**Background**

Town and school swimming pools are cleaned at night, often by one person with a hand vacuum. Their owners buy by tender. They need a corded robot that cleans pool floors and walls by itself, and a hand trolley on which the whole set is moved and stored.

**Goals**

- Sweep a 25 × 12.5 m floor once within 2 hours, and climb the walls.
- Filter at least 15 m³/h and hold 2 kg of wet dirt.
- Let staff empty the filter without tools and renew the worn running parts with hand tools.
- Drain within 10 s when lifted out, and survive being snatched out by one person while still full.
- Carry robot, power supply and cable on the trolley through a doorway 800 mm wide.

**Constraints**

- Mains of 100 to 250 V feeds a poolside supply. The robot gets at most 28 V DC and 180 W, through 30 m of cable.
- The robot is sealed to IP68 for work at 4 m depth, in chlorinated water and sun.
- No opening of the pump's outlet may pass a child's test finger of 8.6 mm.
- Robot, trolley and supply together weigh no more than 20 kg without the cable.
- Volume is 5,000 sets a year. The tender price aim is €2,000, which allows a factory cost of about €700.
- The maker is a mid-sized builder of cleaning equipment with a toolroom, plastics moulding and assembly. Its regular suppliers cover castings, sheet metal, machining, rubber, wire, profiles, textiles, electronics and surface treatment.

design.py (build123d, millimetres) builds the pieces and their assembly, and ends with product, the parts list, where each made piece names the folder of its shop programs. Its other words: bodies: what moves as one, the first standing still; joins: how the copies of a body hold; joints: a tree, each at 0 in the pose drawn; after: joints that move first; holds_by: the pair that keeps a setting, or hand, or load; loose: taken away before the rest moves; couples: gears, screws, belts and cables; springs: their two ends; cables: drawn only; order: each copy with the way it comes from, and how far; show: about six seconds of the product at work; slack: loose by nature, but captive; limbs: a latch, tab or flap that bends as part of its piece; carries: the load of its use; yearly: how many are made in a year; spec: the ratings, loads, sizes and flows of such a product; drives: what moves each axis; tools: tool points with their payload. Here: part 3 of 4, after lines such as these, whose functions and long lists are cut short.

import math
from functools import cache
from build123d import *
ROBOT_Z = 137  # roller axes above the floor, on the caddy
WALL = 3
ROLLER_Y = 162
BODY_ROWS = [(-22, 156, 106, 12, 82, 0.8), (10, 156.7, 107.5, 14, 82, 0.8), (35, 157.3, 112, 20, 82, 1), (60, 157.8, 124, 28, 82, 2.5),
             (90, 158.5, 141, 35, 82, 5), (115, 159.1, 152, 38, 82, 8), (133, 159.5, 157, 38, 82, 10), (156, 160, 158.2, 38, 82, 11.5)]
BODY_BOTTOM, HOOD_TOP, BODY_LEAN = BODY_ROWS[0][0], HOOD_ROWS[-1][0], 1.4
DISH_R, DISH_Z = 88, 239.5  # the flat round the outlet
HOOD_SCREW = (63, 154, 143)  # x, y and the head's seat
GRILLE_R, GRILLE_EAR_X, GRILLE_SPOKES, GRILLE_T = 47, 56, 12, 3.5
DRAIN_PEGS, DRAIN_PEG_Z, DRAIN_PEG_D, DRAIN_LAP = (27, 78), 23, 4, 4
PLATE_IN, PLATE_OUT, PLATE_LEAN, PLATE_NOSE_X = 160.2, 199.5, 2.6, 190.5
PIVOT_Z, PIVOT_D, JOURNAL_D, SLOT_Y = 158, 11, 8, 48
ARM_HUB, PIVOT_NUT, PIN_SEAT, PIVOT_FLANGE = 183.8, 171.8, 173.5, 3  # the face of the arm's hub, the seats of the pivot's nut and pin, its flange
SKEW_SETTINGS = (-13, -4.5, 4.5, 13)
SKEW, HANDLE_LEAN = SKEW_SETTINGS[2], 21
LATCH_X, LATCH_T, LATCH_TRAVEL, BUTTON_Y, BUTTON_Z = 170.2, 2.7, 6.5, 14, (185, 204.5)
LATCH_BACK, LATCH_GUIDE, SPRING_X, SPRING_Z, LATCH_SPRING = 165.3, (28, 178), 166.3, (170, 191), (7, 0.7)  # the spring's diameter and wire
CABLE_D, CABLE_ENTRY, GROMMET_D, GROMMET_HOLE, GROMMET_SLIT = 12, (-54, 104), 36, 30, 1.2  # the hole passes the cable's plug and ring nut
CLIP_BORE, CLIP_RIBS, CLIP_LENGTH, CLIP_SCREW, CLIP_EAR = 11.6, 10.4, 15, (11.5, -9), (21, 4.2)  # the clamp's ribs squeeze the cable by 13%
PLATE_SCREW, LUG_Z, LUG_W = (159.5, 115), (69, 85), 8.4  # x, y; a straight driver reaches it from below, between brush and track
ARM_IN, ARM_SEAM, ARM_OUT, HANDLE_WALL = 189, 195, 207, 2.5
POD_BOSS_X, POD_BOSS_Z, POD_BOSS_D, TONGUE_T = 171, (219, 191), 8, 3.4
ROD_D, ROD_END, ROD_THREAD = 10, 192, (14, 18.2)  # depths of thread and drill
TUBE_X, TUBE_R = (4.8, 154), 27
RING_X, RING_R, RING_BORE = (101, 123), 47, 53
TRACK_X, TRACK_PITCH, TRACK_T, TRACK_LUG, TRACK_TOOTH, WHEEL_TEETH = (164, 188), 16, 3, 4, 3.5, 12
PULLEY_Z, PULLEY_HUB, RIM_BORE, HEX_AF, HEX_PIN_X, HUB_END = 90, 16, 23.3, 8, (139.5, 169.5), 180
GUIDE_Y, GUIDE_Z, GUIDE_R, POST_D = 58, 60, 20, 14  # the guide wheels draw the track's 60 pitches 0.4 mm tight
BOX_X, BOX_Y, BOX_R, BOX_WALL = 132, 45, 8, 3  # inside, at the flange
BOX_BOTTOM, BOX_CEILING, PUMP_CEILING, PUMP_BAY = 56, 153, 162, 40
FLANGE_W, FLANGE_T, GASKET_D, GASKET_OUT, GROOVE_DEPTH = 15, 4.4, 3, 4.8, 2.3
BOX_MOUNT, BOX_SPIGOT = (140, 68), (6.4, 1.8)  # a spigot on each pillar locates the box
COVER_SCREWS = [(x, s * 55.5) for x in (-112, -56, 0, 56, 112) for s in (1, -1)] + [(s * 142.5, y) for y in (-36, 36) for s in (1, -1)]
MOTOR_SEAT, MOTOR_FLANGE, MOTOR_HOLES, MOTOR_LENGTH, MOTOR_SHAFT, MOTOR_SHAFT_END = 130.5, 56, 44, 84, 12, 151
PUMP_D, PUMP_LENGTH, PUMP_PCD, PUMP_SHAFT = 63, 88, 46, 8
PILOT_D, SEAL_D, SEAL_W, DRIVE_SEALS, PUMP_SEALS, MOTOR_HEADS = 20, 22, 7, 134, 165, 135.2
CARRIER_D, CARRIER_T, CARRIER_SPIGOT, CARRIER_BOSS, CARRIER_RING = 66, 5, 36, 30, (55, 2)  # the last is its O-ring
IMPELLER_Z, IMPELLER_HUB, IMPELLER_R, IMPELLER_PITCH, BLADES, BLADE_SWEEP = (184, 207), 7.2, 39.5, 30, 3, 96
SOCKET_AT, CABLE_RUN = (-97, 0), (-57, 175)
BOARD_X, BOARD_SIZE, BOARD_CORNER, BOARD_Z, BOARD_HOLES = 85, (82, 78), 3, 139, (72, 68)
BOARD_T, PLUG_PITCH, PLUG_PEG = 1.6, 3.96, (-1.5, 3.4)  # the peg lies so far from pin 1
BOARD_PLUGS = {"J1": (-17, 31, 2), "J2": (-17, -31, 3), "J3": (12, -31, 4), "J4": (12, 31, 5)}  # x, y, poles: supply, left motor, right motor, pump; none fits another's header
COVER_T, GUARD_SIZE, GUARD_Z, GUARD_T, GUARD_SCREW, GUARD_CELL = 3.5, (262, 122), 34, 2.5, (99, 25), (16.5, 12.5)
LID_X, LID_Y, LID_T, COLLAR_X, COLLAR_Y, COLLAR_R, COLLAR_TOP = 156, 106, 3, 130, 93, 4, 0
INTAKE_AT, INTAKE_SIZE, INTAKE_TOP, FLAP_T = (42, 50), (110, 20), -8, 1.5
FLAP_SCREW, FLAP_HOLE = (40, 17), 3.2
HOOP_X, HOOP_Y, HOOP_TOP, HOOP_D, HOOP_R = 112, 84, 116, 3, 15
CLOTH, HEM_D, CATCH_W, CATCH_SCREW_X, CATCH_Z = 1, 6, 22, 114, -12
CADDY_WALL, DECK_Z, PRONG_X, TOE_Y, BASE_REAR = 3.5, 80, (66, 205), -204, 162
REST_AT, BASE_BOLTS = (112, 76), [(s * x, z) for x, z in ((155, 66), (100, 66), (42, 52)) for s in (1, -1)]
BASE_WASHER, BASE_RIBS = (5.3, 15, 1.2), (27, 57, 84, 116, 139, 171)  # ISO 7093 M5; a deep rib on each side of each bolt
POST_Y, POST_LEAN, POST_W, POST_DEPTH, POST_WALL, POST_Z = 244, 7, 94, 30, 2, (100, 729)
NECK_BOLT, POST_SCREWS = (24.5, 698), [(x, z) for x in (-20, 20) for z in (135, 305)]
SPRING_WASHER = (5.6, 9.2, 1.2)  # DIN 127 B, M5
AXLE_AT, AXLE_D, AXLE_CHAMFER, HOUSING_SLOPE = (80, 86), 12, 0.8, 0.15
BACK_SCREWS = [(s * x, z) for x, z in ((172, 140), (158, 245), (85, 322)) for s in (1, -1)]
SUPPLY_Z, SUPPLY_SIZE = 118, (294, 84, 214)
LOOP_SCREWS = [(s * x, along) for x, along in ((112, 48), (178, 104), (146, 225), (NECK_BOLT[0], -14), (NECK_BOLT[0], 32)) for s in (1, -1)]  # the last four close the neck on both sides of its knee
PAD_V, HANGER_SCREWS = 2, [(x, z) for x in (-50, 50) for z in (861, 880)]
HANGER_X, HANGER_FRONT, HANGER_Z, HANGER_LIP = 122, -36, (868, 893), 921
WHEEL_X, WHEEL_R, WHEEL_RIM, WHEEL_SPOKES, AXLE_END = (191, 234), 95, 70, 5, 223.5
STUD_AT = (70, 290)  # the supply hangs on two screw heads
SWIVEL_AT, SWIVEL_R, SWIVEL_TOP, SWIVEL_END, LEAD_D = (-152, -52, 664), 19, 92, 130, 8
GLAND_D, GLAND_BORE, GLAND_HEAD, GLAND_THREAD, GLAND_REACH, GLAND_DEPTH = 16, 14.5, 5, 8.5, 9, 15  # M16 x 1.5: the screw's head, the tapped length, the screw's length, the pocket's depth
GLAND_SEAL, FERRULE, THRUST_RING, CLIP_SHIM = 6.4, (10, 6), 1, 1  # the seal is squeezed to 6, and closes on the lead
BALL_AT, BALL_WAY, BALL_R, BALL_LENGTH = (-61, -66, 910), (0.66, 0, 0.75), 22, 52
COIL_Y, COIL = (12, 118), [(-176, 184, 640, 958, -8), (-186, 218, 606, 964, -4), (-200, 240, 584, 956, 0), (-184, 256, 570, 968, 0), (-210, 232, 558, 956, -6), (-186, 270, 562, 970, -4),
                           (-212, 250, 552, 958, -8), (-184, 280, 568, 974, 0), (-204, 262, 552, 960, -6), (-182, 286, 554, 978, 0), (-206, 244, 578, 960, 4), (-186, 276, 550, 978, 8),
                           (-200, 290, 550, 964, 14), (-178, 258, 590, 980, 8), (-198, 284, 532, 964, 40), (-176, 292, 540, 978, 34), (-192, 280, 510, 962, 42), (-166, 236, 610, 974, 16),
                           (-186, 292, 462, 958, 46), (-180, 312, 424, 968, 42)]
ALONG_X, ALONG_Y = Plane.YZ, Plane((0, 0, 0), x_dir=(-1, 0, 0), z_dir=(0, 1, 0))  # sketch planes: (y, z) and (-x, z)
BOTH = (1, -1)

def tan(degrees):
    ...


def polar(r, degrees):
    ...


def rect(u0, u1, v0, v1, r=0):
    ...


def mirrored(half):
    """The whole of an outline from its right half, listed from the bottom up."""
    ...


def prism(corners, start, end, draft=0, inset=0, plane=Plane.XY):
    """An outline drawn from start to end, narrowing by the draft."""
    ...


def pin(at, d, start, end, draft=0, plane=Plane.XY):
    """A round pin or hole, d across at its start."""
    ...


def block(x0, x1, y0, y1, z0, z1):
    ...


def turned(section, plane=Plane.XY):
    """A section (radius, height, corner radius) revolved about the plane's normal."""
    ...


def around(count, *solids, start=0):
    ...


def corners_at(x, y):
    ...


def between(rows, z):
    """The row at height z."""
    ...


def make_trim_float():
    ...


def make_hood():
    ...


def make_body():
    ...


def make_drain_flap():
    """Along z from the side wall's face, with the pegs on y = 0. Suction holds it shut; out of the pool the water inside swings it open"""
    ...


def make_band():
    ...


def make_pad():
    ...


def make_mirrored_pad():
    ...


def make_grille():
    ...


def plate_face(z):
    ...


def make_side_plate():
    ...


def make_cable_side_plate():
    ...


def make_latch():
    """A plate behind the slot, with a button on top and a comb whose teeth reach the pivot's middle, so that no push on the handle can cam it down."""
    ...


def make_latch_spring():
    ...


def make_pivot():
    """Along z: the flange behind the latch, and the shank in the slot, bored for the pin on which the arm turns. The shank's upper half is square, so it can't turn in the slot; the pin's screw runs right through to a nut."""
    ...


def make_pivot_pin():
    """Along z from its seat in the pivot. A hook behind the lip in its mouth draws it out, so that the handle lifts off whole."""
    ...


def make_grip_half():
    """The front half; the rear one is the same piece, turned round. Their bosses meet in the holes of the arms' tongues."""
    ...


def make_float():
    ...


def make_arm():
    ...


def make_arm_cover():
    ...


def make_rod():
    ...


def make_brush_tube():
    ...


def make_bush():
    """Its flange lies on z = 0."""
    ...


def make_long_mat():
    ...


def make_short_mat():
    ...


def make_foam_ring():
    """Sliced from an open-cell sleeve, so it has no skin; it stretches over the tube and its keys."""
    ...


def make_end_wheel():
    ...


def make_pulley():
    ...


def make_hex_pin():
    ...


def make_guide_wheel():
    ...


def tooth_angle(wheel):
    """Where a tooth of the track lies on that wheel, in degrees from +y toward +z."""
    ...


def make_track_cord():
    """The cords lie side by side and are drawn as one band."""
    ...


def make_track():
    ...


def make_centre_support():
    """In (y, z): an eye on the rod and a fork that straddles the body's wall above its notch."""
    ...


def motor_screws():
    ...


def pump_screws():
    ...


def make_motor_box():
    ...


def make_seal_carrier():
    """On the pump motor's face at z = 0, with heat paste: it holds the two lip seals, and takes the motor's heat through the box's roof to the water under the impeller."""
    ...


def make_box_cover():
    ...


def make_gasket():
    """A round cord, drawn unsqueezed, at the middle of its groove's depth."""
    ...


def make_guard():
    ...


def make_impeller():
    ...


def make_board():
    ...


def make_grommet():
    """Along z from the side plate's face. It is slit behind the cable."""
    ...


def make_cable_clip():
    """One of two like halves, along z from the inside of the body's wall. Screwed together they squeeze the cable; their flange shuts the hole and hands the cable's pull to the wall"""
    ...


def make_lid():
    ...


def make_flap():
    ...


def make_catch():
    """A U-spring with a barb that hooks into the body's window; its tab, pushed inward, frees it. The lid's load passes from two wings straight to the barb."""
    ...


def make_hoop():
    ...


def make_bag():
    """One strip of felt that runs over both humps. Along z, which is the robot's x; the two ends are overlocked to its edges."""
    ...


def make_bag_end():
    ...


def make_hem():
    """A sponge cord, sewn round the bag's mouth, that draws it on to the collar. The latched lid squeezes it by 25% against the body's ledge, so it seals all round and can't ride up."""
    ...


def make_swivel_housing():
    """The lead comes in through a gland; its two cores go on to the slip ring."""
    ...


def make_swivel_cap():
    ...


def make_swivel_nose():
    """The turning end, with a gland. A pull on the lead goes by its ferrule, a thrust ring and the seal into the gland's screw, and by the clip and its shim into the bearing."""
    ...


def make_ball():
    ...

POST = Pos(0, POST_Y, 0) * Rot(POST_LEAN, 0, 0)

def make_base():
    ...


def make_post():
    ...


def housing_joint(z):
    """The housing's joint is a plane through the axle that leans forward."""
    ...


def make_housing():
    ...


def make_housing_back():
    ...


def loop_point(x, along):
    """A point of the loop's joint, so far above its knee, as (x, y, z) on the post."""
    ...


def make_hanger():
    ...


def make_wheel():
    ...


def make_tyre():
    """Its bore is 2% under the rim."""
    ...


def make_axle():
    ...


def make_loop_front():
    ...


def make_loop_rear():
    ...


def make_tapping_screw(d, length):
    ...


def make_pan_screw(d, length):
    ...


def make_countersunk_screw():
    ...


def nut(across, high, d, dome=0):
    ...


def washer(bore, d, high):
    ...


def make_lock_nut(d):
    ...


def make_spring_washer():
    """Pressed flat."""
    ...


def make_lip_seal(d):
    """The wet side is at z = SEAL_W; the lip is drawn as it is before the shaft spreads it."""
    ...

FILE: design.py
def make_drive_motor():
    """The case: a square flange, the planetary gear head, the motor and its two terminals."""
    with BuildPart() as motor:
        with BuildSketch():
            RectangleRounded(MOTOR_FLANGE, MOTOR_FLANGE, 5)
            with GridLocations(MOTOR_HOLES, MOTOR_HOLES, 2, 2):
                Circle(2, mode=Mode.SUBTRACT)
        extrude(amount=-8)
        add([pin((0, 0), 52, -8, -36), pin((0, 0), PILOT_D, 0, 3)])
        add(turned([(0, -36), (25, -36), (25, 8 - MOTOR_LENGTH), (24, 8 - MOTOR_LENGTH), (24, -MOTOR_LENGTH, 2), (8, -MOTOR_LENGTH), (8, -MOTOR_LENGTH - 2), (0, -MOTOR_LENGTH - 2)]))
        add([block(s * 17, s * 19, -2.4, 2.4, -MOTOR_LENGTH, -MOTOR_LENGTH - 4) for s in BOTH])
        add(pin((0, 0), MOTOR_SHAFT + 0.1, 3, -14), mode=Mode.SUBTRACT)
    return motor.part


def make_drive_shaft():
    end = MOTOR_SHAFT_END - MOTOR_SEAT
    with BuildPart() as shaft:
        add(turned([(0, -14), (MOTOR_SHAFT / 2, -14), (MOTOR_SHAFT / 2, end - 1.5), (MOTOR_SHAFT / 2 - 0.5, end), (0, end)]))
        with BuildSketch(Plane.XY.offset(end)):
            RegularPolygon(HEX_AF / 2 + 0.05, 6, major_radius=False)
        extrude(amount=-12, mode=Mode.SUBTRACT)
    return shaft.part


def make_pump_motor():
    r = PUMP_D / 2
    with BuildPart() as motor:
        add(turned([(0, -PUMP_LENGTH - 4), (12, -PUMP_LENGTH - 4, 2), (12, -PUMP_LENGTH), (r - 1, -PUMP_LENGTH, 2), (r - 1, 10 - PUMP_LENGTH), (r, 10 - PUMP_LENGTH), (r, 0, 1), (PILOT_D / 2, 0), (PILOT_D / 2, 2.5), (0, 2.5)]))
        add([block(-5, 5, s * 14, s * (r + 4), -PUMP_LENGTH - 3, 5 - PUMP_LENGTH) for s in BOTH])  # brush holders with their terminals
        add([pin((0, 0), PUMP_SHAFT + 0.1, 3, -20)] + [pin(at, 4, 0, -10) for at in pump_screws()], mode=Mode.SUBTRACT)
    return motor.part


def make_pump_shaft():
    end = IMPELLER_Z[1] - 3 - PUMP_CEILING
    with BuildPart() as shaft:
        add(turned([(0, -20), (PUMP_SHAFT / 2, -20), (PUMP_SHAFT / 2, end - 1.5), (PUMP_SHAFT / 2 - 0.6, end), (2, end), (2, end - 10), (0, end - 10)]))
        add(block(PUMP_SHAFT / 2 - 1, 9, -5, 5, IMPELLER_Z[0] - PUMP_CEILING - 0.2, end), mode=Mode.SUBTRACT)
    return shaft.part


def make_socket():
    """On the box's top face at z = 0, with a groove for its O-ring."""
    with BuildPart() as socket:
        add(turned([(0, -10), (10, -10), (10, 0), (11, 0), (11, 1.5), (13.7, 1.5), (13.7, 0), (15.5, 0), (15.5, 3.5), (12, 3.5), (12, 14), (7.6, 14), (7.6, 2), (0, 2)]))
        add([pin((0, s * 4), 3, -10, -15) for s in BOTH] + [block(6.4, 8, -1, 1, 2, 12)])  # solder cups and key
    return socket.part


def make_plug():
    with BuildPart() as plug:
        add(turned([(0, 2.5), (7.5, 2.5), (7.5, 14), (10.5, 14), (10.5, 16), (8.5, 16), (8, 27), (0, 27)]))
        add(block(6.3, 8, -1.1, 1.1, 2, 12.5), mode=Mode.SUBTRACT)
    return plug.part


def make_ring_nut():
    with BuildPart() as ring:
        add(turned([(12, 6), (14.5, 6), (14.5, 19, 1), (8.8, 19), (8.8, 16), (12, 16)]))
        add(around(12, pin((15.2, 0), 3, 6, 19)), mode=Mode.SUBTRACT)
    return ring.part


def make_board_plug(plug):
    """A shrouded, keyed header with its plug in it, standing on the board."""
    poles = BOARD_PLUGS[plug][2]
    half = poles * PLUG_PITCH / 2
    with BuildPart() as header:
        add([block(-half - 1, half + 1, -4.8, 4.8, 0, 9.7), block(-half, half, -3.2, 3.2, 9.7, 15), block(-2, 2, 3.2, 4.8, 9.7, 13)])
        with GridLocations(PLUG_PITCH, 0, poles, 1):
            Box(1.14, 1.14, 3.7, align=(Align.CENTER, Align.CENTER, Align.MAX))
    return header.part


def make_gland_screw():
    """Its head lies on z = 0; a plain nose beyond the thread presses the seal."""
    with BuildPart() as gland:
        add(nut(20, GLAND_HEAD, LEAD_D + 0.4))
        add(turned([(LEAD_D / 2 + 0.2, 0), (GLAND_D / 2, 0), (GLAND_D / 2, -6), (GLAND_BORE / 2 - 0.15, -6.8), (GLAND_BORE / 2 - 0.15, -GLAND_REACH), (LEAD_D / 2 + 0.2, -GLAND_REACH)]))
    return gland.part


def make_sachet():
    with BuildPart() as sachet:
        Box(50, 36, 7.5, align=(Align.CENTER, Align.CENTER, Align.MIN))
        fillet(sachet.edges(), 3)
    return sachet.part


def make_slip_ring():
    with BuildPart() as stator:
        add(turned([(0, 0), (11, 0, 1), (11, 38), (2.6, 38), (2.6, 10), (0, 10)]))
    return stator.part


def make_e_clip():
    with BuildPart() as clip:
        with BuildSketch():
            Circle(9.25)
            Circle(4.5, mode=Mode.SUBTRACT)
            with Locations((7, 0)):
                Rectangle(14, 7.6, mode=Mode.SUBTRACT)
        extrude(amount=1.1)
    return clip.part


def make_axle_cap():
    """A push-on cap: a dome with a toothed washer in it."""
    with BuildPart() as cap:
        add(turned([(AXLE_D / 2 - 0.04, 0), (11.5, 0), (11.5, 8.5, 6), (0, 8.5), (0, 8), (11, 8, 5.5), (11, 0.6), (AXLE_D / 2 - 0.04, 0.6)]))
    return cap.part


SUPPLY_LEAN = math.degrees(math.atan(HOUSING_SLOPE))


def make_supply():
    """Upright, from its front foot; the foot is bevelled to stand on the caddy."""
    (w, d, h), stud = SUPPLY_SIZE, (STUD_AT[1] - SUPPLY_Z) / polar(1, SUPPLY_LEAN)[0]
    face = mirrored([(w / 2 - 12, -20, 0), (w / 2 - 4, h - 34, 25), (60, h, 200)])
    side = [(0, 0), (d, -d * tan(SUPPLY_LEAN + 1), 4), (d, h - 75, 8), (34, h - 28, 6), (28, h + 5), (0, h + 5)]
    with BuildPart() as supply:
        add(prism(face, 0, d, plane=ALONG_Y))
        add(prism(side, -w, w, plane=ALONG_X), mode=Mode.INTERSECT)
        add(prism(rect(-50, 50, h - 44, h - 18, 9), -1, d, plane=ALONG_Y), mode=Mode.SUBTRACT)  # grip
        add(prism(rect(26, 62, h - 76, h - 40, 5), w / 2 - 14, w / 2 + 8, plane=ALONG_X))  # mains inlet
        add(prism(rect(31, 57, h - 70, h - 46, 3), w / 2 - 4, w / 2 + 9, plane=ALONG_X), mode=Mode.SUBTRACT)
        add(pin((44, h - 75), 26, 14 - w / 2, -w / 2 - 6, plane=ALONG_X))  # keyed socket for the robot
        add(pin((44, h - 75), 18, 8 - w / 2, -w / 2 - 7, plane=ALONG_X), mode=Mode.SUBTRACT)
        panel = Plane((0, (d + 34) / 2, h - 51.5), x_dir=(-1, 0, 0), z_dir=(0, 47, d - 34))
        add([prism(rect(-105, -68, -17, 17, 5), -1.5, 1, plane=panel), prism(rect(58, 108, -17, 17, 5), -1.5, 1, plane=panel)], mode=Mode.SUBTRACT)
        add(pin((-86.5, 0), 22, -2, 0.5, plane=panel))  # power button
        for x in (-STUD_AT[0], STUD_AT[0]):  # keyholes
            add([block(x - 2.8, x + 2.8, -1, 4, stud - 14, stud + 3.6), block(x - 5.2, x + 5.2, 2, 9, stud - 22, stud + 6.5), block(x - 5.2, x + 5.2, -1, 3, stud - 22, stud - 9)], mode=Mode.SUBTRACT)
    return supply.part


def make_supply_plug():
    with BuildPart() as plug:
        add(turned([(0, -13), (9, -13), (9, 0), (15, 0), (15, 18, 2), (11, 20), (8, 44), (0, 44)]))
    return plug.part


# ---------------------------------------------------------------- places
ROBOT = Pos(0, 0, ROBOT_Z)
SIDES = [ROBOT, ROBOT * Rot(0, 0, 180)]  # right, left
ACROSS, FLIP, FORWARD, BACKWARD = Location(ALONG_X), Rot(180, 0, 0), Rot(90, 0, 0), Rot(-90, 0, 0)
PIVOTS = [ROBOT * Pos(0, 0, PIVOT_Z) * Rot(0, 0, SKEW + turn) * ACROSS for turn in (0, 180)]
HANDLE = ROBOT * Pos(0, 0, PIVOT_Z) * Rot(0, 0, SKEW) * Rot(-HANDLE_LEAN, 0, 0)
ARMS = [HANDLE, HANDLE * Rot(0, 0, 180)]
ROLLERS = [side * Pos(0, y, 0) * ACROSS * Rot(0, 0, tooth_angle(k)) for side in SIDES for y, k in ((-ROLLER_Y, 4), (ROLLER_Y, 0))]
PULLEYS = [side * Pos(0, 0, PULLEY_Z) * ACROSS * Rot(0, 0, tooth_angle(2)) for side in SIDES]
MOTORS = [side * Pos(MOTOR_SEAT, 0, PULLEY_Z) * ACROSS for side in SIDES]
GUIDES = [side * Pos(0, y, GUIDE_Z) * ACROSS for side in SIDES for y in (-GUIDE_Y, GUIDE_Y)]
PUMP = ROBOT * Pos(0, 0, PUMP_CEILING)

BOARD = ROBOT * Pos(BOARD_X, 0, BOARD_Z) * FLIP
SOCKET = ROBOT * Pos(*SOCKET_AT, BOX_CEILING + BOX_WALL)
FLAPS = [side * Pos(*INTAKE_AT, INTAKE_TOP) for side in SIDES]
WHEELS = [POST * Pos(0, *AXLE_AT) * Rot(0, 0, turn) * ACROSS for turn in (0, 180)]
SUPPLY = POST * Pos(0, housing_joint(SUPPLY_Z - 0.6) + 12, SUPPLY_Z - 0.6) * Rot(SUPPLY_LEAN, 0, 0)
SUPPLY_PLUG = SUPPLY * Pos(-SUPPLY_SIZE[0] / 2 - 6, 44, SUPPLY_SIZE[2] - 75) * Rot(0, -90, 0)
SWIVEL = Pos(*SWIVEL_AT)
GLANDS = [SWIVEL * Pos(0, 0, GLAND_HEAD) * FLIP, SWIVEL * Pos(0, 0, SWIVEL_END - GLAND_HEAD)]  # their mouths, with z outward: housing, nose
CLIPS = [ROBOT * Pos(between(BODY_ROWS, CABLE_ENTRY[1])[1] - WALL, *CABLE_ENTRY) * Rot(0, BODY_LEAN, 0) * ACROSS * Rot(0, 0, turn) for turn in (0, 180)]
DRAINS = [side * Pos(between(BODY_ROWS, DRAIN_PEG_Z)[1], 0, DRAIN_PEG_Z) * Rot(0, BODY_LEAN, 0) * ACROSS for side in SIDES]


def up(z):
    return Pos(0, 0, z)


if __name__ == "__main__":
    pad, mirrored_pad, latch, pivot, grip_half, arm, arm_cover, core = make_pad(), make_mirrored_pad(), make_latch(), make_pivot(), make_grip_half(), make_arm(), make_arm_cover(), make_float()
    rod, support, tube, long_mat, short_mat, ring, end_wheel = make_rod(), make_centre_support(), make_brush_tube(), make_long_mat(), make_short_mat(), make_foam_ring(), make_end_wheel()
    bush, pulley, hex_pin, guide, track = make_bush(), make_pulley(), make_hex_pin(), make_guide_wheel(), make_track()
    drive_motor, drive_shaft, trim_float, drain_flap, clip, cord = make_drive_motor(), make_drive_shaft(), make_trim_float(), make_drain_flap(), make_cable_clip(), make_track_cord()
    bag_end, gland_screw, gland_seal, ferrule = make_bag_end(), make_gland_screw(), washer(LEAD_D - 0.2, GLAND_BORE, GLAND_SEAL), washer(LEAD_D, *FERRULE)
    flap, catch, hoop, wheel, tyre, axle_cap = make_flap(), make_catch(), make_hoop(), make_wheel(), make_tyre(), make_axle_cap()
    drive_seal, pump_seal, rod_screw = make_lip_seal(MOTOR_SHAFT), make_lip_seal(PUMP_SHAFT), make_countersunk_screw()
    spring, sealing_washer, latch_washer, pivot_washer = make_latch_spring(), washer(4, 9, 1.2), washer(3.2, 9, 0.8), washer(4.3, 12, 1)
    lock_nut, pivot_nut, cap_nut, spring_washer, base_washer = make_lock_nut(5), make_lock_nut(4), nut(8, 4, 5, 10), make_spring_washer(), washer(*BASE_WASHER)
    tapping, pan, pivot_pin = make_tapping_screw, make_pan_screw, make_pivot_pin()
    motor_heads = [side * ACROSS * Pos(*at, MOTOR_HEADS) for side in SIDES for at in motor_screws()]
    pump_heads = [PUMP * Pos(*at, BOX_WALL + CARRIER_T) for at in pump_screws()]
    base_faces = [POST * Pos(x, s * CADDY_WALL, z) * turn for s, turn in ((1, BACKWARD), (-1, FORWARD)) for x, z in BASE_BOLTS]
    latch_heads = [side * ACROSS * Pos(s * LATCH_GUIDE[0], LATCH_GUIDE[1], LATCH_BACK - 0.3) * FLIP for side in SIDES for s in BOTH]
    assembly = Compound(children=[
        ROBOT * make_body(),  # Body-1
        ROBOT * make_band(),  # Band-1
        ROBOT * make_hood(),  # Hood-1
        *[ROBOT * Pos(*at, HOOD_SCREW[2]) * FLIP * tapping(4.2, 19) for at in corners_at(*HOOD_SCREW[:2])],  # Hood screw
        *[side * pad for side in SIDES],  # Pad
        *[side * mirrored_pad for side in SIDES],  # Mirrored pad
        *[side * trim_float for side in SIDES],  # Trim float
        ROBOT * make_grille(),  # Grille-1
        *[side * Pos(GRILLE_EAR_X, 0, DISH_Z + GRILLE_T - 1.5) * tapping(3.5, 13) for side in SIDES],  # Grille screw
        SIDES[0] * make_cable_side_plate(),  # Cable side plate-1
        SIDES[1] * make_side_plate(),  # Side plate-1
        *[side * Pos(PLATE_SCREW[0], s * PLATE_SCREW[1], LUG_Z[0] - 2.5) * FLIP * tapping(4.2, 16) for side in SIDES for s in BOTH],  # Plate screw
        *[place * drain_flap for place in DRAINS],  # Drain flap
        ROBOT * Pos(plate_face(CABLE_ENTRY[1]), *CABLE_ENTRY) * Rot(0, -PLATE_LEAN, 0) * ACROSS * make_grommet(),  # Grommet-1
        *[side * latch for side in SIDES],  # Skew latch
        *[side * Pos(SPRING_X, 0, SPRING_Z[0]) * spring for side in SIDES],  # Latch spring
        *[place * latch_washer for place in latch_heads],  # Latch washer
        *[place * up(0.8) * tapping(2.9, 9.5) for place in latch_heads],  # Latch screw
        *[place * pivot for place in PIVOTS],  # Pivot
        *[place * up(PIN_SEAT) * pivot_pin for place in PIVOTS],  # Pivot pin
        *[place * up(ARM_OUT - 4) * pivot_washer for place in PIVOTS],  # Pivot washer
        *[place * up(ARM_OUT - 3) * pan(4, 40) for place in PIVOTS],  # Pivot screw
        *[place * up(PIVOT_NUT) * FLIP * pivot_nut for place in PIVOTS],  # Pivot nut
        *[place * arm for place in ARMS],  # Arm
        *[place * arm_cover for place in ARMS],  # Arm cover
        *[place * grip_half for place in ARMS],  # Grip half
        *[place * core for place in ARMS],  # Float
        *[place * Pos(-POD_BOSS_X, -6, POD_BOSS_Z[0]) * FORWARD * tapping(4.2, 19) for place in ARMS],  # Grip screw
        *[side * Pos(0, -ROLLER_Y, 0) * ACROSS * rod for side in SIDES],  # Rod
        *[side * ACROSS * support for side in reversed(SIDES)],  # Centre support
        *[place * up(ROD_END + 5) * rod_screw for place in ROLLERS],  # Rod screw
        *[place * tube for place in ROLLERS],  # Brush tube
        *[place * up(TUBE_X[0] + 2.8) * long_mat for place in ROLLERS],  # Long mat
        *[place * up(RING_X[0]) * ring for place in ROLLERS],  # Foam ring
        *[place * up(RING_X[1] + 0.3) * short_mat for place in ROLLERS],  # Short mat
        *[place * end_wheel for place in ROLLERS],  # End wheel
        *[place * up(TUBE_X[0] + 0.5) * FLIP * bush for place in ROLLERS],  # Inner bush
        *[place * up(HUB_END) * bush for place in ROLLERS],  # Outer bush
        *[side * ACROSS * up(TRACK_X[0]) * track for side in SIDES],  # Track
        *[side * ACROSS * up(TRACK_X[0]) * cord for side in SIDES],  # Track cord
        *[place * pulley for place in PULLEYS],  # Drive pulley
        *[place * up(HEX_PIN_X[0]) * hex_pin for place in PULLEYS],  # Hex pin
        *[place * guide for place in GUIDES],  # Guide wheel
        ROBOT * make_motor_box(),  # Motor box-1
        ROBOT * up(BOX_BOTTOM) * make_gasket(),  # Box gasket-1
        ROBOT * make_box_cover(),  # Box cover-1
        *[ROBOT * Pos(*at, BOX_BOTTOM - COVER_T) * FLIP * tapping(3.5, 13) for at in COVER_SCREWS],  # Cover screw
        *[ROBOT * Pos(*at, BOX_BOTTOM + FLANGE_T) * tapping(4.2, 16) for at in corners_at(*BOX_MOUNT)],  # Mount screw
        *[place * drive_motor for place in MOTORS],  # Drive motor
        *[place * up(MOTOR_SEAT) * drive_shaft for place in PULLEYS],  # Drive shaft
        *[place * up(DRIVE_SEALS + k * SEAL_W) * drive_seal for place in PULLEYS for k in (0, 1)],  # Drive seal
        PUMP * make_pump_motor(),  # Pump motor-1
        PUMP * make_pump_shaft(),  # Pump shaft-1
        PUMP * make_seal_carrier(),  # Seal carrier-1
        PUMP * up(BOX_WALL - 0.375 * CARRIER_RING[1]) * Torus(sum(CARRIER_RING) / 2, CARRIER_RING[1] / 2),  # Carrier O-ring-1
        *[ROBOT * up(PUMP_SEALS + k * SEAL_W) * pump_seal for k in (0, 1)],  # Pump seal
        *[place * sealing_washer for place in motor_heads + pump_heads],  # Sealing washer
        *[place * up(1.2) * pan(4, 12) for place in motor_heads],  # Motor screw
        *[place * up(1.2) * pan(4, 16) for place in pump_heads],  # Pump screw
        ROBOT * make_impeller(),  # Impeller-1
        ROBOT * up(IMPELLER_Z[1]) * pan(4, 12),  # Impeller screw-1
        BOARD * make_board(),  # Control board-1
        BOARD * Pos(*BOARD_PLUGS["J1"][:2], BOARD_T) * make_board_plug("J1"),  # Board plug-1
        BOARD * Pos(*BOARD_PLUGS["J2"][:2], BOARD_T) * make_board_plug("J2"),  # Left motor plug-1
        BOARD * Pos(*BOARD_PLUGS["J3"][:2], BOARD_T) * make_board_plug("J3"),  # Right motor plug-1
        BOARD * Pos(*BOARD_PLUGS["J4"][:2], BOARD_T) * make_board_plug("J4"),  # Pump plug-1
        *[BOARD * Pos(x / 2, y / 2, BOARD_T) * tapping(2.9, 9.5) for x, y in corners_at(*BOARD_HOLES)],  # Board screw
        ROBOT * Pos(-80, 0, BOX_BOTTOM) * make_sachet(),  # Desiccant-1
        SOCKET * make_socket(),  # Box socket-1
        SOCKET * up(0.75) * Torus(12.3, 1),  # Socket O-ring-1
        SOCKET * up(-BOX_WALL) * FLIP * nut(25, 5, 20),  # Socket nut-1
        SOCKET * make_plug(),  # Box plug-1
        SOCKET * make_ring_nut(),  # Ring nut-1
        *[place * clip for place in CLIPS],  # Cable clip
        *[place * Pos(CLIP_SCREW[0], WALL, CLIP_SCREW[1]) * BACKWARD * tapping(3.5, 13) for place in CLIPS],  # Clip screw
        *[place * Pos(*CLIP_EAR, WALL) * tapping(3.5, 13) for place in CLIPS],  # Clip wall screw
        ROBOT * make_guard(),  # Motor guard-1
        *[ROBOT * Pos(*at, GUARD_Z) * FLIP * tapping(3.5, 13) for at in corners_at(*GUARD_SCREW)],  # Guard screw
        ROBOT * make_lid(),  # Bottom lid-1
        *[place * flap for place in FLAPS],  # Intake flap
        *[place * Pos(s * FLAP_SCREW[0], FLAP_SCREW[1], FLAP_T) * tapping(2.9, 9.5) for place in FLAPS for s in BOTH],  # Flap screw
        *[side * catch for side in SIDES],  # Lid catch
        *[side * Pos(CATCH_SCREW_X, 0, BODY_BOTTOM - LID_T - 2.4) * FLIP * tapping(3.5, 13) for side in SIDES],  # Catch screw
        *[side * Pos(0, HOOP_Y, 0) * hoop for side in SIDES],  # Bag hoop
        ROBOT * ACROSS * make_bag(),  # Filter bag-1
        *[side * ACROSS * up(COLLAR_X) * bag_end for side in SIDES],  # Bag end
        ROBOT * make_hem(),  # Bag elastic-1
        SWIVEL * make_swivel_housing(),  # Swivel housing-1
        *[place * up(-GLAND_DEPTH) * gland_seal for place in GLANDS],  # Gland seal
        *[place * gland_screw for place in GLANDS],  # Gland screw
        *[place * up(-GLAND_DEPTH - THRUST_RING - FERRULE[1]) * ferrule for place in GLANDS],  # Lead ferrule
        *[place * up(-GLAND_DEPTH - THRUST_RING) * washer(LEAD_D, 14, THRUST_RING) for place in GLANDS],  # Thrust ring
        SWIVEL * make_swivel_cap(),  # Swivel cap-1
        SWIVEL * make_swivel_nose(),  # Swivel nose-1
        SWIVEL * up(SWIVEL_TOP + 0.6) * drive_seal,  # Swivel seal-1
        SWIVEL * up(SWIVEL_TOP - 7) * washer(15.4, 21, 5),  # Swivel bearing outer-1
        SWIVEL * up(SWIVEL_TOP - 7) * washer(12, 14.9, 5),  # Swivel bearing inner-1
        SWIVEL * up(SWIVEL_TOP - 7 - CLIP_SHIM) * washer(12.1, 14.5, CLIP_SHIM),  # Swivel shim-1
        SWIVEL * up(SWIVEL_TOP - 8.15 - CLIP_SHIM) * make_e_clip(),  # Swivel clip-1
        SWIVEL * up(34) * make_slip_ring(),  # Slip ring stator-1
        SWIVEL * up(44) * washer(3, 5.04, 44),  # Slip ring rotor-1
        Location(Plane(BALL_AT, z_dir=BALL_WAY)) * make_ball(),  # Cable ball-1
        make_base(),  # Caddy base-1
        POST * make_housing(),  # Caddy housing-1
        POST * make_housing_back(),  # Housing back-1
        *[place * base_washer for place in base_faces],  # Base washer
        *[place * up(BASE_WASHER[2]) * pan(5, 20) for place in base_faces[:6]],  # Base bolt
        *[place * up(BASE_WASHER[2]) * lock_nut for place in base_faces[6:]],  # Base nut
        *[POST * Pos(x, housing_joint(z) + 3.5, z) * BACKWARD * tapping(4.8, 19) for x, z in BACK_SCREWS],  # Back screw
        POST * make_post(),  # Post-1
        *[POST * Pos(x, POST_DEPTH / 2 + CADDY_WALL, z) * BACKWARD * tapping(4.8, 16) for x, z in POST_SCREWS],  # Post screw
        POST * make_loop_front(),  # Loop front-1
        POST * make_loop_rear(),  # Loop rear-1
        *[POST * Pos(*loop_point(*at)) * Pos(0, 5, 0) * BACKWARD * tapping(4.2, 16) for at in LOOP_SCREWS],  # Loop screw
        *[POST * Pos(s * NECK_BOLT[0], -POST_DEPTH / 2, NECK_BOLT[1]) * FORWARD * pan(5, 35) for s in BOTH],  # Neck bolt
        *[POST * Pos(s * NECK_BOLT[0], POST_DEPTH / 2, NECK_BOLT[1]) * BACKWARD * spring_washer for s in BOTH],  # Spring washer
        *[POST * Pos(s * NECK_BOLT[0], POST_DEPTH / 2 + SPRING_WASHER[2], NECK_BOLT[1]) * BACKWARD * cap_nut for s in BOTH],  # Cap nut
        make_hanger(),  # Cable hanger-1
        *[POST * Pos(x, PAD_V + WALL, z) * BACKWARD * pan(5, 16) for x, z in HANGER_SCREWS],  # Hanger bolt
        *[POST * Pos(x, PAD_V - WALL, z) * FORWARD * lock_nut for x, z in HANGER_SCREWS],  # Hanger nut
        WHEELS[0] * make_axle(),  # Axle-1
        *[place * wheel for place in WHEELS],  # Caddy wheel
        *[place * tyre for place in WHEELS],  # Tyre
        *[place * up(AXLE_END - 5.2) * axle_cap for place in WHEELS],  # Axle cap
        *[POST * Pos(s * STUD_AT[0], housing_joint(STUD_AT[1]) + 15.2, STUD_AT[1]) * BACKWARD * tapping(4.8, 16) for s in BOTH],  # Supply stud
        SUPPLY * make_supply(),  # Power supply-1
        SUPPLY_PLUG * make_supply_plug(),  # Supply plug-1
    ])


# ---------------------------------------------------------------- product
def at(place, *point):
    return [round(v, 2) for v in (place * Pos(*point)).position]


def way(place, *direction):
    return [round(v, 4) for v in (place * Pos(*direction)).position - place.position]


def copies(name, *numbers):
    """copies("Pad", 2) names both pads; copies("Pad", 3, 4) the third and fourth."""
    first, last = numbers if len(numbers) > 1 else (1, *numbers)
    return [f"{name}-{k}" for k in range(first, last + 1)]


def made(name, material, finish, **more):
    return {name: {"folder": name.lower().replace(" ", "_"), "material": material, "finish": finish, **more}}


def bought(names, what, material, finish, **more):
    return {name: {"bought": what, "material": material, "finish": finish, **more} for name in names.split(", ")}


def steel(names, what, **more):
    return bought(names, what, "stainless steel 316", "stainless steel", **more)


def thread(male, d, pitch, point, start, end):
    return {"male": male, "d": d, "pitch": pitch, "from": [*point, start], "to": [*point, end]}


def put(names, direction=None, travel=30, **more):
    return {"put": [names] if isinstance(names, str) else names, **({"from": list(direction), "travel": travel} if direction else {}), **more}


def bent(body, points, radius, place=ROBOT):
    """A cable's way along straight runs, with round bends between them."""
    points = [Vector(*at(place, *p)) for p in points]
    out = [(points[0], (points[1] - points[0]).normalized())]
    for before, p, after in zip(points, points[1:], points[2:]):
        a, b = (p - before).normalized(), (after - p).normalized()
        half = math.radians(a.get_angle(b)) / 2
        out += [(p - a * radius * math.tan(half), a), (p + (b - a).normalized() * radius * (1 / math.cos(half) - 1), (a + b).normalized()), (p + b * radius * math.tan(half), b)]
    return [[body, [round(v, 2) for v in p], [round(v, 4) for v in d]] for p, d in out + [(points[-1], (points[-1] - points[-2]).normalized())]]


def draped(body, points):
    """A cable that hangs smoothly through the points; the first and last only steer its ends."""
    points = [Vector(*p) for p in points]
    return [[body, [round(v, 1) for v in p], [round(v, 4) for v in ((p - a).normalized() + (b - p).normalized()).normalized()]] for a, p, b in zip(points, points[1:], points[2:])]


def coil():
    """Each turn hangs from the middle of the hanger, and so is narrower at its top."""
    points = []
    for k, (left, right, bottom, top, hang) in enumerate(COIL):
        for step in range(12):
            u, v = polar(1, 60 - 30 * step)
            y = COIL_Y[0] + (COIL_Y[1] - COIL_Y[0]) * (k + step / 12) / len(COIL) + hang * (1 - v) / 2
            x = (left + right + (right - left) * u) / 2
            points.append((x - max(x - HANGER_X + 50, 0) * 0.32 * max(v, 0) - (left + right) / 2 * max(v, 0) ** 2 * 0.4, y, (bottom + top + (top - bottom) * v) / 2))
    return points


def along_ball(body, *steps):
    return [[body, [round(p + step * d, 1) for p, d in zip(BALL_AT, BALL_WAY)], [-d for d in BALL_WAY]] for step in steps]


def wire(colour, *points):
    return {"d": 2, "finish": f"{colour} plastic", "through": bent("chassis", points, 7)}


def pole(plug, s):
    """The wires sit in a plug's two outer poles."""
    x, y, poles = BOARD_PLUGS[plug]
    return BOARD_X + x + s * (poles - 1) * PLUG_PITCH / 2, -y, BOARD_Z - BOARD_T - 15


def under(point, z):
    return *point[:2], z


YELLOW, BLACK, SLATE, WHITE, BLUE = "#e9a60b plastic", "black plastic", "#343d48 plastic", "white plastic", "#2258b0 rubber"
DRIVE = "DC planetary gear motor 24 V 25 W, 52 mm with square flange and ball bearings, 12 mm stainless shaft with 8 mm hexagon socket, 56:1, 53 rpm, 3 N m, 1.4 A"
PUMP_MOTOR = "DC pump motor 24 V 85 W, 63 mm, two ball bearings, 8 mm stainless shaft with flat and M4 hole, 2800 rpm, 0.29 N m, 4.4 A"
SLIP_RING = "capsule slip ring 22 mm, 2 ways, 10 A"
X, Y, Z, NX, NY, NZ = (1, 0, 0), (0, 1, 0), (0, 0, 1), (-1, 0, 0), (0, -1, 0), (0, 0, -1)
OUT = (X, NX)
REAR, FRONT, POST_UP = way(POST, *Y), way(POST, *NY), way(POST, *Z)
SIDE_NAMES, ROLLER_NAMES = ("right", "left"), ("right front", "right rear", "left rear", "left front")
PLATES = ("Cable side plate-1", "Side plate-1")
HANDLE_STOP = 88  # either way from upright, where an arm meets a side plate's ledge
LIFT_OFF = (0, -0.9, 0.436)  # the robot's way off the caddy
PLUG_NAMES = {"J1": "Board plug", "J2": "Left motor plug", "J3": "Right motor plug", "J4": "Pump plug"}
PLUGS = [f"{name}-1" for name in PLUG_NAMES.values()]
CHASSIS = {
    1: "Body, Band, Hood, Grille, Cable side plate, Side plate, Motor box, Box gasket, Box cover, Pump motor, Control board, Desiccant, Box socket, Socket O-ring, Socket nut, Box plug, Ring nut, "
       "Grommet, Seal carrier, Carrier O-ring, Motor guard, Bottom lid, Filter bag, Bag elastic, " + ", ".join(PLUG_NAMES.values()),
    2: "Pad, Mirrored pad, Trim float, Grille screw, Latch spring, Rod, Centre support, Track, Track cord, Drive motor, Pump seal, Intake flap, Lid catch, Catch screw, Bag hoop, Bag end, "
       "Drain flap, Cable clip, Clip screw, Clip wall screw",
    4: "Hood screw, Plate screw, Latch washer, Latch screw, Rod screw, Mount screw, Drive seal, Pump screw, Board screw, Guard screw, Flap screw",
    8: "Motor screw",
    12: "Sealing washer",
    len(COVER_SCREWS): "Cover screw",
}

product = {
    "name": "Tracked commercial pool cleaning robot with caddy",
    "yearly": 5000,
    "pieces": {
        **made("Body", "ASA", YELLOW), **made("Hood", "ASA", YELLOW), **made("Band", "TPE", BLACK), **made("Grille", "PP", BLACK),
        **made("Pad", "rubber EPDM", "black rubber"), **made("Mirrored pad", "rubber EPDM", "black rubber"),
        **made("Side plate", "ASA", YELLOW), **made("Cable side plate", "ASA", YELLOW), **made("Grommet", "rubber EPDM", "black rubber"),
        **made("Skew latch", "acetal (POM)", BLACK), **made("Latch spring", "stainless steel 304", "stainless steel"), **made("Pivot", "acetal (POM)", YELLOW), **made("Pivot pin", "stainless steel 316", "stainless steel"),
        **made("Arm", "ASA", YELLOW), **made("Arm cover", "ASA", YELLOW), **made("Grip half", "ASA", YELLOW), **made("Float", "foam", WHITE), **made("Trim float", "foam", WHITE),
        **made("Rod", "stainless steel 316", "stainless steel", threads=[thread(False, 5, 0.8, (0, 0), s * ROD_END, s * (ROD_END - ROD_THREAD[0])) for s in BOTH]),
        **made("Centre support", "acetal (POM)", BLACK), **made("Brush tube", "PP", "#d8d8d2 plastic"),
        **made("Long mat", "rubber EPDM", "#a9adb0 rubber"), **made("Short mat", "rubber EPDM", "#a9adb0 rubber"),
        **made("Foam ring", "foam", WHITE),  # open-cell PVA sponge, which soaks and so gives no lift
        **{name: made("Bush", "acetal (POM)", "dark grey plastic")["Bush"] for name in ("Inner bush", "Outer bush")},
        **made("Drain flap", "rubber EPDM", "grey rubber"), **made("Cable clip", "acetal (POM)", "yellow plastic"), **made("Seal carrier", "aluminium 6061-T6", "anodised aluminium"),
        **made("End wheel", "acetal (POM)", "#d0d0c6 plastic"),
        **made("Track", "rubber EPDM", "#b4b7b4 rubber"),
        **made("Drive pulley", "acetal (POM)", WHITE), **made("Hex pin", "stainless steel 316", "stainless steel"), **made("Guide wheel", "acetal (POM)", WHITE),
        **made("Motor box", "PP-GF30", BLACK), **made("Box cover", "PP-GF30", BLACK), **made("Box gasket", "rubber EPDM", "black rubber"),
        **made("Impeller", "PP-GF30", "#e6dcae plastic"), **made("Control board", "FR4", "green"), **made("Motor guard", "PP", "grey plastic"),
        **made("Bottom lid", "ABS", WHITE), **made("Intake flap", "silicone", "#c8ccd0 rubber"), **made("Lid catch", "acetal (POM)", "yellow plastic"),
        **made("Bag hoop", "stainless steel 316", "stainless steel", flexible=True),
        **made("Filter bag", "fabric", "white fabric"), **made("Bag end", "fabric", "white fabric"),  # polyester felt of 50 um
        **made("Swivel housing", "ABS", "#e8e6da plastic", threads=[thread(False, GLAND_D, 1.5, (0, 0), GLAND_HEAD, GLAND_HEAD + GLAND_THREAD)]), **made("Swivel cap", "ABS", "#e8e6da plastic"),
        **made("Swivel nose", "acetal (POM)", "#e8e6da plastic", threads=[thread(False, GLAND_D, 1.5, (0, 0), SWIVEL_END - GLAND_HEAD, SWIVEL_END - GLAND_HEAD - GLAND_THREAD)]),
        **made("Cable ball", "foam", "#3a6fd0 plastic"),
        **made("Caddy base", "PP", SLATE), **made("Caddy housing", "PP", SLATE), **made("Housing back", "PP", SLATE), **made("Post", "aluminium 6063-T6", "anodised aluminium"),
        **made("Loop front", "PP", SLATE), **made("Loop rear", "PP", SLATE), **made("Cable hanger", "PP", "#8f979d plastic"),
        **made("Axle", "stainless steel 304", "stainless steel"), **made("Caddy wheel", "PP", "#434c58 plastic"), **made("Tyre", "rubber EPDM", "black rubber"),
        **bought("Drive motor", DRIVE, "steel", "aluminium", grams=880, threads=[thread(False, 4, 0.7, p, 0, -8) for p in corners_at(MOTOR_HOLES / 2, MOTOR_HOLES / 2)]),
        **steel("Drive shaft", DRIVE, grams=26),
        **bought("Pump motor", PUMP_MOTOR, "steel", "dark grey paint", grams=1150, threads=[thread(False, 4, 0.7, p, 0, -10) for p in pump_screws()]),
        **steel("Pump shaft", PUMP_MOTOR, grams=24, threads=[thread(False, 4, 0.7, (0, 0), IMPELLER_Z[1] - 3 - PUMP_CEILING, IMPELLER_Z[1] - 13 - PUMP_CEILING)]),
        **bought("Drive seal, Swivel seal", "rotary shaft seal 12 x 22 x 7, type A, FKM", "rubber FKM", "black rubber", grams=4.5),
        **bought("Pump seal", "rotary shaft seal 8 x 22 x 7, type A, FKM", "rubber FKM", "black rubber", grams=5.1),
        **bought("Sealing washer", "sealing washer M4, 9 x 1.2, EPDM bonded to stainless steel", "rubber EPDM", "grey rubber", grams=0.4),
        **bought("Track cord", "aramid tension cord 0.8 mm, dipped for rubber, 16 turns", "fabric", "yellow fabric", grams=10),
        **{name: {"bought": f"shrouded header with locking plug, JST VH, {BOARD_PLUGS[plug][2]} poles, 10 A", "material": "PA6", "finish": WHITE, "grams": 0.9 * BOARD_PLUGS[plug][2]} for plug, name in PLUG_NAMES.items()},
        **bought("Desiccant", "silica gel sachet 10 g", "felt", "#c9a36a fabric", grams=11),
        **bought("Box socket", "keyed bulkhead socket M20, 2 poles, 16 A, IP68", "PA6-GF30", BLACK, grams=16, threads=[thread(True, 20, 1.5, (0, 0), 0, -10), thread(True, 24, 1.5, (0, 0), 14, 4)]),
        **bought("Socket nut", "lock nut M20 x 1.5, nylon", "PA6", BLACK, grams=2, threads=[thread(False, 20, 1.5, (0, 0), 0, 5)]),
        **bought("Socket O-ring", "ORING 22.6x2", "rubber EPDM", "black rubber"), **bought("Carrier O-ring", "ORING {}x{}".format(*CARRIER_RING), "rubber EPDM", "black rubber"),
        **bought("Box plug", "keyed overmoulded cable plug, 2 poles, 16 A, IP68", "PA6", BLACK, grams=12),
        **bought("Ring nut", "ring nut M24 x 1.5 of the cable plug", "acetal (POM)", WHITE, grams=5, threads=[thread(False, 24, 1.5, (0, 0), 6, 16)]),
        **bought("Bag elastic", "round cord 6 mm, soft EPDM sponge, joined to a loop", "foam", "light grey fabric", grams=10),
        **steel("Swivel bearing outer, Swivel bearing inner", "BEARING 6801"), **steel("Swivel clip", "DIN6799 9"),
        **bought("Gland seal", "sealing insert of a cable gland M16, 14.5 x 6.4, for cable of 8 mm", "rubber EPDM", "black rubber", grams=1),
        **bought("Gland screw", "pressure screw of a cable gland, M16 x 1.5, nylon", "PA6", "#e8e6da plastic", grams=2.8, threads=[thread(True, GLAND_D, 1.5, (0, 0), 0, -6)]),
        **steel("Thrust ring", "shim ring DIN 988, 8 x 14 x 1", grams=0.8), **steel("Swivel shim", "bearing spacer ring 12 x 14.5 x 1", grams=0.4),
        **steel("Lead ferrule", "crimp ferrule 8 x 10 x 6, a pull stop on the cable", grams=1.4),
        **bought("Slip ring stator", SLIP_RING, "PC", BLACK, grams=22), **bought("Slip ring rotor", SLIP_RING, "PC", BLACK, grams=4),
        **bought("Axle cap", "push-on axle cap 12 mm, domed, with black cover", "stainless steel 304", SLATE, grams=3.2),
        **bought("Power supply", "switch-mode power supply 180 W, 100 to 250 V AC in, 28 V DC out, IP54, double insulated, with fuse, power switch and radio receiver", "PC-ABS V0", "#cdd3d2 plastic", grams=2200),
        **bought("Supply plug", "keyed twist-lock cable plug, 2 poles, 16 A", "PA6", BLACK, grams=30),
        **steel("Latch screw, Board screw, Flap screw", "TAPPING 2.9x9.5"), **steel("Grille screw, Cover screw, Guard screw, Catch screw, Clip screw, Clip wall screw", "TAPPING 3.5x13"),
        **steel("Plate screw, Mount screw, Loop screw", "TAPPING 4.2x16"), **steel("Hood screw, Grip screw", "TAPPING 4.2x19"), **steel("Pivot screw", "ISO7045 M4x40"), **steel("Pivot nut", "ISO10511 M4"),
        **steel("Post screw, Supply stud", "TAPPING 4.8x16"), **steel("Back screw", "TAPPING 4.8x19"),
        **steel("Motor screw, Impeller screw", "ISO7045 M4x12"), **steel("Pump screw", "ISO7045 M4x16"), **steel("Rod screw", "ISO10642 M5x16"),  # all four go in with thread locker
        **steel("Base bolt", "ISO7045 M5x20"), **steel("Base washer", "large washer ISO 7093 M5", grams=1.5), **steel("Hanger bolt", "ISO7045 M5x16"), **steel("Neck bolt", "ISO7045 M5x35"),
        **steel("Base nut, Hanger nut", "ISO7040 M5"), **steel("Spring washer", "spring lock washer M5, DIN 127 B, 5.1 x 9.2 x 1.2", grams=0.36),
        **steel("Cap nut", "DIN1587 M5"), **steel("Latch washer", "large washer ISO 7093 M3", grams=0.35), **steel("Pivot washer", "large washer ISO 7093 M4", grams=0.8),
    },
    "bodies": {
        "caddy": ["Caddy base-1"],
        "chassis": [c for count, names in CHASSIS.items() for name in names.split(", ") for c in copies(name, count)],
        **{f"{side} pulley": [f"{name}-{k}" for name in ("Drive shaft", "Hex pin", "Drive pulley")] for k, side in enumerate(SIDE_NAMES, 1)},
        **{f"{corner} brush": [f"{name}-{k}" for name in ("Brush tube", "Long mat", "Foam ring", "Short mat", "End wheel", "Inner bush", "Outer bush")] for k, corner in enumerate(ROLLER_NAMES, 1)},
        **{f"{corner} guide": [f"Guide wheel-{k}"] for k, corner in enumerate(ROLLER_NAMES, 1)},
        "impeller": ["Pump shaft-1", "Impeller-1", "Impeller screw-1"],
        **{f"{side} latch": [f"Skew latch-{k}"] for k, side in enumerate(SIDE_NAMES, 1)},
        "pivots": [*copies("Pivot", 2), *copies("Pivot pin", 2), *copies("Pivot washer", 2), *copies("Pivot screw", 2), *copies("Pivot nut", 2)],
        "handle": [c for name in ("Arm", "Arm cover", "Grip half", "Float", "Grip screw") for c in copies(name, 2)],
        **{f"{side} caddy wheel": [f"Caddy wheel-{k}", f"Tyre-{k}"] for k, side in enumerate(SIDE_NAMES, 1)},
        "swivel": ["Swivel nose-1", "Swivel bearing inner-1", "Swivel shim-1", "Swivel clip-1", "Slip ring rotor-1", "Lead ferrule-2", "Thrust ring-2", "Gland seal-2", "Gland screw-2"],
        "ball": ["Cable ball-1"],
    },

    "joins": [
        *[[c, "Hood-1", "snap"] for c in copies("Pad", 2) + copies("Mirrored pad", 2)], *[[c, "Hood-1", "press"] for c in copies("Trim float", 2)],
        ["Grommet-1", "Cable side plate-1", "snap"], *[[c, "Body-1", "snap"] for c in copies("Drain flap", 2)],
        *[[f"Track-{k}", f"Track cord-{k}", "overmould"] for k in (1, 2)],
        ["Grip half-1", "Grip half-2", "glue"],  # solvent cement on the lips and rims makes the bar a closed tube
        *[[f"Arm cover-{k}", f"Arm-{k}", "weld"] for k in (1, 2)],
        *[[f"{a}-{k}", f"{b}-{k}", "press"] for k in range(1, 5) for a, b in (("Inner bush", "Brush tube"), ("Outer bush", "End wheel"), ("End wheel", "Brush tube"))],
        *[[c, "Motor box-1", "press"] for c in copies("Drive seal", 4)], *[[c, "Seal carrier-1", "press"] for c in copies("Pump seal", 2)],
        *[[c, "Control board-1", "solder"] for c in PLUGS],
        ["Desiccant-1", "Box cover-1", "rests"],
        *[[c, "Body-1", "snap"] for c in copies("Lid catch", 2)],
        *[[c, "Bottom lid-1", "clamp"] for c in copies("Bag hoop", 2)],  # the legs spring outward in their sockets
        *[[c, "Filter bag-1", "sew"] for c in ("Bag elastic-1", *copies("Bag end", 2))],
        ["Gland seal-1", "Swivel housing-1", "press"], ["Gland seal-2", "Swivel nose-1", "press"],
        ["Swivel cap-1", "Swivel housing-1", "weld"], ["Swivel seal-1", "Swivel cap-1", "press"], ["Swivel bearing outer-1", "Swivel cap-1", "press"], ["Slip ring stator-1", "Swivel housing-1", "press"],
        ["Swivel bearing inner-1", "Swivel nose-1", "press"],
        ["Slip ring rotor-1", "Swivel nose-1", "press"],  # a light fit; the lead's two cores, which run into the rotor, turn it
        *[[f"Tyre-{k}", f"Caddy wheel-{k}", "press"] for k in (1, 2)], *[[c, "Axle-1", "press"] for c in copies("Axle cap", 2)],
        ["Power supply-1", "Housing back-1", "rests"],
        ["Supply plug-1", "Power supply-1", "press"],  # pushed in and locked by a turn
    ],
    "joints": [
        {"name": "off the caddy", "type": "slide", "on": "caddy", "moves": "chassis", "at": at(ROBOT, 0, 0, BODY_BOTTOM - LID_T), "axis": LIFT_OFF, "range": [0, 420], "loose": True},  # it only rests there and is lifted off by its handle
        *[{"name": f"{side} track", "type": "hinge", "on": "chassis", "moves": f"{side} pulley", "at": at(place, 0, 0, TRACK_X[0]), "axis": X} for side, place in zip(SIDE_NAMES, PULLEYS)],
        *[{"name": f"{corner} brush", "type": "hinge", "on": "chassis", "moves": f"{corner} brush", "at": at(place, 0, 0, RING_X[0]), "axis": X} for corner, place in zip(ROLLER_NAMES, ROLLERS)],
        *[{"name": f"{corner} guide", "type": "hinge", "on": "chassis", "moves": f"{corner} guide", "at": at(place, 0, 0, sum(TRACK_X) / 2), "axis": X} for corner, place in zip(ROLLER_NAMES, GUIDES)],
        {"name": "pump", "type": "hinge", "on": "chassis", "moves": "impeller", "at": at(PUMP, 0, 0, 0), "axis": Z},  # anticlockwise from above: the blades lift the water, and their drag tightens the screw
        *[{"name": f"{side} latch", "type": "slide", "on": "chassis", "moves": f"{side} latch", "at": at(place, LATCH_X, 0, LATCH_GUIDE[1]), "axis": NZ, "range": [0, LATCH_TRAVEL]} for side, place in zip(SIDE_NAMES, SIDES)],
        {"name": "skew", "type": "hinge", "on": "chassis", "moves": "pivots", "at": at(HANDLE, 0, 0, 0), "axis": Z, "range": [SKEW_SETTINGS[0] - SKEW, SKEW_SETTINGS[-1] - SKEW],
         "after": {"right latch": LATCH_TRAVEL, "left latch": LATCH_TRAVEL}, "holds_by": ["Skew latch-1", "Pivot-1"]},
        {"name": "handle", "type": "hinge", "on": "pivots", "moves": "handle", "at": at(HANDLE, 0, 0, 0), "axis": way(HANDLE, *X), "range": [HANDLE_LEAN - HANDLE_STOP, HANDLE_LEAN + HANDLE_STOP], "holds_by": "posed"},
        *[{"name": f"{side} caddy wheel", "type": "hinge", "on": "caddy", "moves": f"{side} caddy wheel", "at": at(place, 0, 0, sum(WHEEL_X) / 2), "axis": X} for side, place in zip(SIDE_NAMES, WHEELS)],
        {"name": "swivel", "type": "hinge", "on": "caddy", "moves": "swivel", "at": at(SWIVEL, 0, 0, SWIVEL_TOP), "axis": Z},
        {"name": "ball", "type": "hinge", "on": "caddy", "moves": "ball", "at": BALL_AT, "axis": BALL_WAY, "slack": True},
    ],
    "couples": [
        *[{"follows": f"{corner} brush", "drive": f"{corner.split()[0]} track", "between": [f"End wheel-{k + 1}", f"Drive pulley-{k // 2 + 1}"], "belt": f"Track-{k // 2 + 1}"} for k, corner in enumerate(ROLLER_NAMES)],
        *[{"follows": f"{corner} guide", "drive": f"{corner.split()[0]} track", "between": [f"Guide wheel-{k + 1}", f"Drive pulley-{k // 2 + 1}"], "belt": f"Track-{k // 2 + 1}", "crossed": True} for k, corner in enumerate(ROLLER_NAMES)],
    ],
    "springs": [{"copy": f"Latch spring-{k}", "from": ["chassis", at(place, SPRING_X, 0, SPRING_Z[0])], "to": [f"{side} latch", at(place, SPRING_X, 0, SPRING_Z[1])]} for k, (side, place) in enumerate(zip(SIDE_NAMES, SIDES), 1)],
    "limbs": [{"name": f"{end} flap", "of": f"Intake flap-{k}", "box": [[-70, -20, -1], [70, FLAP_SCREW[1] - 5, 3]], "at": at(place, 0, FLAP_SCREW[1] - 5, FLAP_T), "axis": way(place, *NX), "range": [0, 50]}
              for k, (end, place) in enumerate(zip(("rear", "front"), FLAPS), 1)]
             + [{"name": f"{side} drain", "of": f"Drain flap-{k}", "box": [[-100, -50, -1], [100, -DRAIN_LAP - 1, 3]], "at": at(place, 0, -DRAIN_LAP - 1, FLAP_T), "axis": way(place, *NX), "range": [0, 50]}
                for k, (side, place) in enumerate(zip(SIDE_NAMES, DRAINS), 1)],
    # 53 rpm on brushes of 94 mm gives 15.6 m/min. The impeller sweeps 6.6 l/s at 2800 rpm and gives 4.7 (17 m3/h) against the 5 kPa of flaps, bag and grille, for 0.21 N m with its seals.
    # Its jet and the suction under the lid press the robot on with 9 N, against its 5 N of weight in water.
    "drives": [
        *[{"joint": f"{side} track", "by": [f"Drive motor-{k}", f"Drive shaft-{k}"], "rated": 3, "peak": 6, "speed": 318} for k, side in enumerate(SIDE_NAMES, 1)],
        {"joint": "pump", "by": ["Pump motor-1", "Pump shaft-1"], "rated": 0.29, "peak": 0.6, "speed": 16800},
    ],
    "carries": [{"on": ["Cable hanger-1"], "newtons": 40}],  # 30 m of cable
    "tools": [{"on": "Bottom lid-1", "at": at(ROBOT, 0, 0, BODY_BOTTOM), "payload_kg": 2}],  # a bag of wet dirt; an estimate
    # Supply: 28 V DC, 6.4 A from the power supply, whose switch stops all drives; 24 V are left after 30 m of two-core cable, which also carries the commands.
    #   Supply plug, blue cable, slip ring in the swivel, tail, box plug and socket, red and black leads, J1, fuse F1 (10 A).
    # 24 V: left track motor (1.4 A, chopped at 2.9 A) from bridge U3 by J2, with shunt R9; right track motor from bridge U4 by J3, with shunt R10; pump (4.4 A) from MOSFET Q1 by J4, with shunt R1.
    #   In work the pump takes 3.2 A and each track 0.6 A; with both tracks at their rated torque the sum is 6.0 A. The controller reads all three shunts and holds the sum to 6.2 A
    #   by throttling the pump, so both tracks can have their peak (5.8 A). The pump has its peak only while it is ramped up, when its 9 A circulate through D2 and the line gives a third.
    #   A track that stays over 1.5 A for a second is reversed, then stopped; thermistor R13 stops all at 70 C.
    # The mains lead plugs into the supply's inlet and is left out.
    # 5 V, 20 mA from U1, which D3 and C16 hold up for 50 ms: gate driver U7. 3.3 V, 12 mA from U6: microcontroller U2, gyroscope and tilt sensor U5, all on the board. There are no brakes, encoders or fans.
    "cables": [
        wire("red", (SOCKET_AT[0], 4, 141), (SOCKET_AT[0], 4, 128), (-45, -36, 128), (20, -36, 111), under(pole("J1", -1), 111), pole("J1", -1)),
        wire("black", (SOCKET_AT[0], -4, 141), (SOCKET_AT[0], -4, 125), (-48, -39, 125), (20, -39, 108), under(pole("J1", 1), 108), pole("J1", 1)),
        wire("red", pole("J4", -1), under(pole("J4", -1), 103), (34, -33, 103), (20, -33, 76), (5, -33, 76)),
        wire("black", pole("J4", 1), under(pole("J4", 1), 99), (39, -30, 99), (32, -24, 61), (0, 30, 61), (0, 30, 71)),
        wire("red", pole("J3", -1), under(pole("J3", -1), 108), (44, 31, 108), (44, 18, 92.4)),
        wire("black", pole("J3", 1), under(pole("J3", 1), 104), (39, 33, 104), (39, -10, 104), (44, -18, 92.4)),
        wire("red", pole("J2", -1), under(pole("J2", -1), 114), (35, 37, 114), (-44, 37, 114), (-44, 18, 92.4)),
        wire("black", pole("J2", 1), under(pole("J2", 1), 111), (35, 40, 111), (-39, 40, 109), (-39, -10, 104), (-44, -18, 92.4)),
        {"d": CABLE_D, "finish": BLUE, "through":
            bent("chassis", [(*SOCKET_AT, 183), (*SOCKET_AT, 222), (-50, CABLE_RUN[0], 222), (20, *CABLE_RUN), (88, *CABLE_RUN), (112, *CABLE_ENTRY), (204, *CABLE_ENTRY)], 37)
            + draped("chassis", [(204, -54, 241), (243, -40, 252), (257, 2, 279), (245, 50, 323), (215, 90, 362)])
            + draped("caddy", [(245, 50, 323), (180, 118, 385), (100, 140, 417), (15, 146, 448), (-60, 152, 470), (-120, 150, 520), (-140, 112, 562), (-148, 70, 584)])},
        {"d": LEAD_D, "finish": "black rubber", "through": draped("caddy", [(-120, 150, 520), (-140, 112, 562), (-150, 48, 590), (-153, -20, 618), SWIVEL_AT, (-152, -10, 720)])[:-1] + [["caddy", SWIVEL_AT, Z], ["caddy", at(SWIVEL, 0, 0, 27), Z]]},
        {"d": CABLE_D + 1, "finish": "black rubber", "through": draped("caddy", [(-120, 150, 520), (-140, 112, 562), (-150, 48, 590), (-152, 16, 603), (-153, -20, 618)])},  # sleeve over the splice of lead and tail
        *[{"d": 2, "finish": f"{colour} plastic", "through": [["caddy", at(SWIVEL, x, 0, z), Z] for z in ends]}
          for colour, x in (("red", 1.1), ("black", -1.1)) for ends in ((27, 34), (SWIVEL_TOP - 4, SWIVEL_TOP + 11))],
        {"d": LEAD_D, "finish": "black rubber", "through": along_ball("caddy", -50) + draped("caddy", [BALL_AT, (-131, -60, 837), at(SWIVEL, 0, 0, SWIVEL_END)]) + [["caddy", at(SWIVEL, 0, 0, z), NZ] for z in (SWIVEL_END + 2, SWIVEL_TOP + 11)]},
        {"d": CABLE_D + 1, "finish": "black rubber", "through": along_ball("caddy", -27, -52)},  # sleeve over the splice of cable and lead
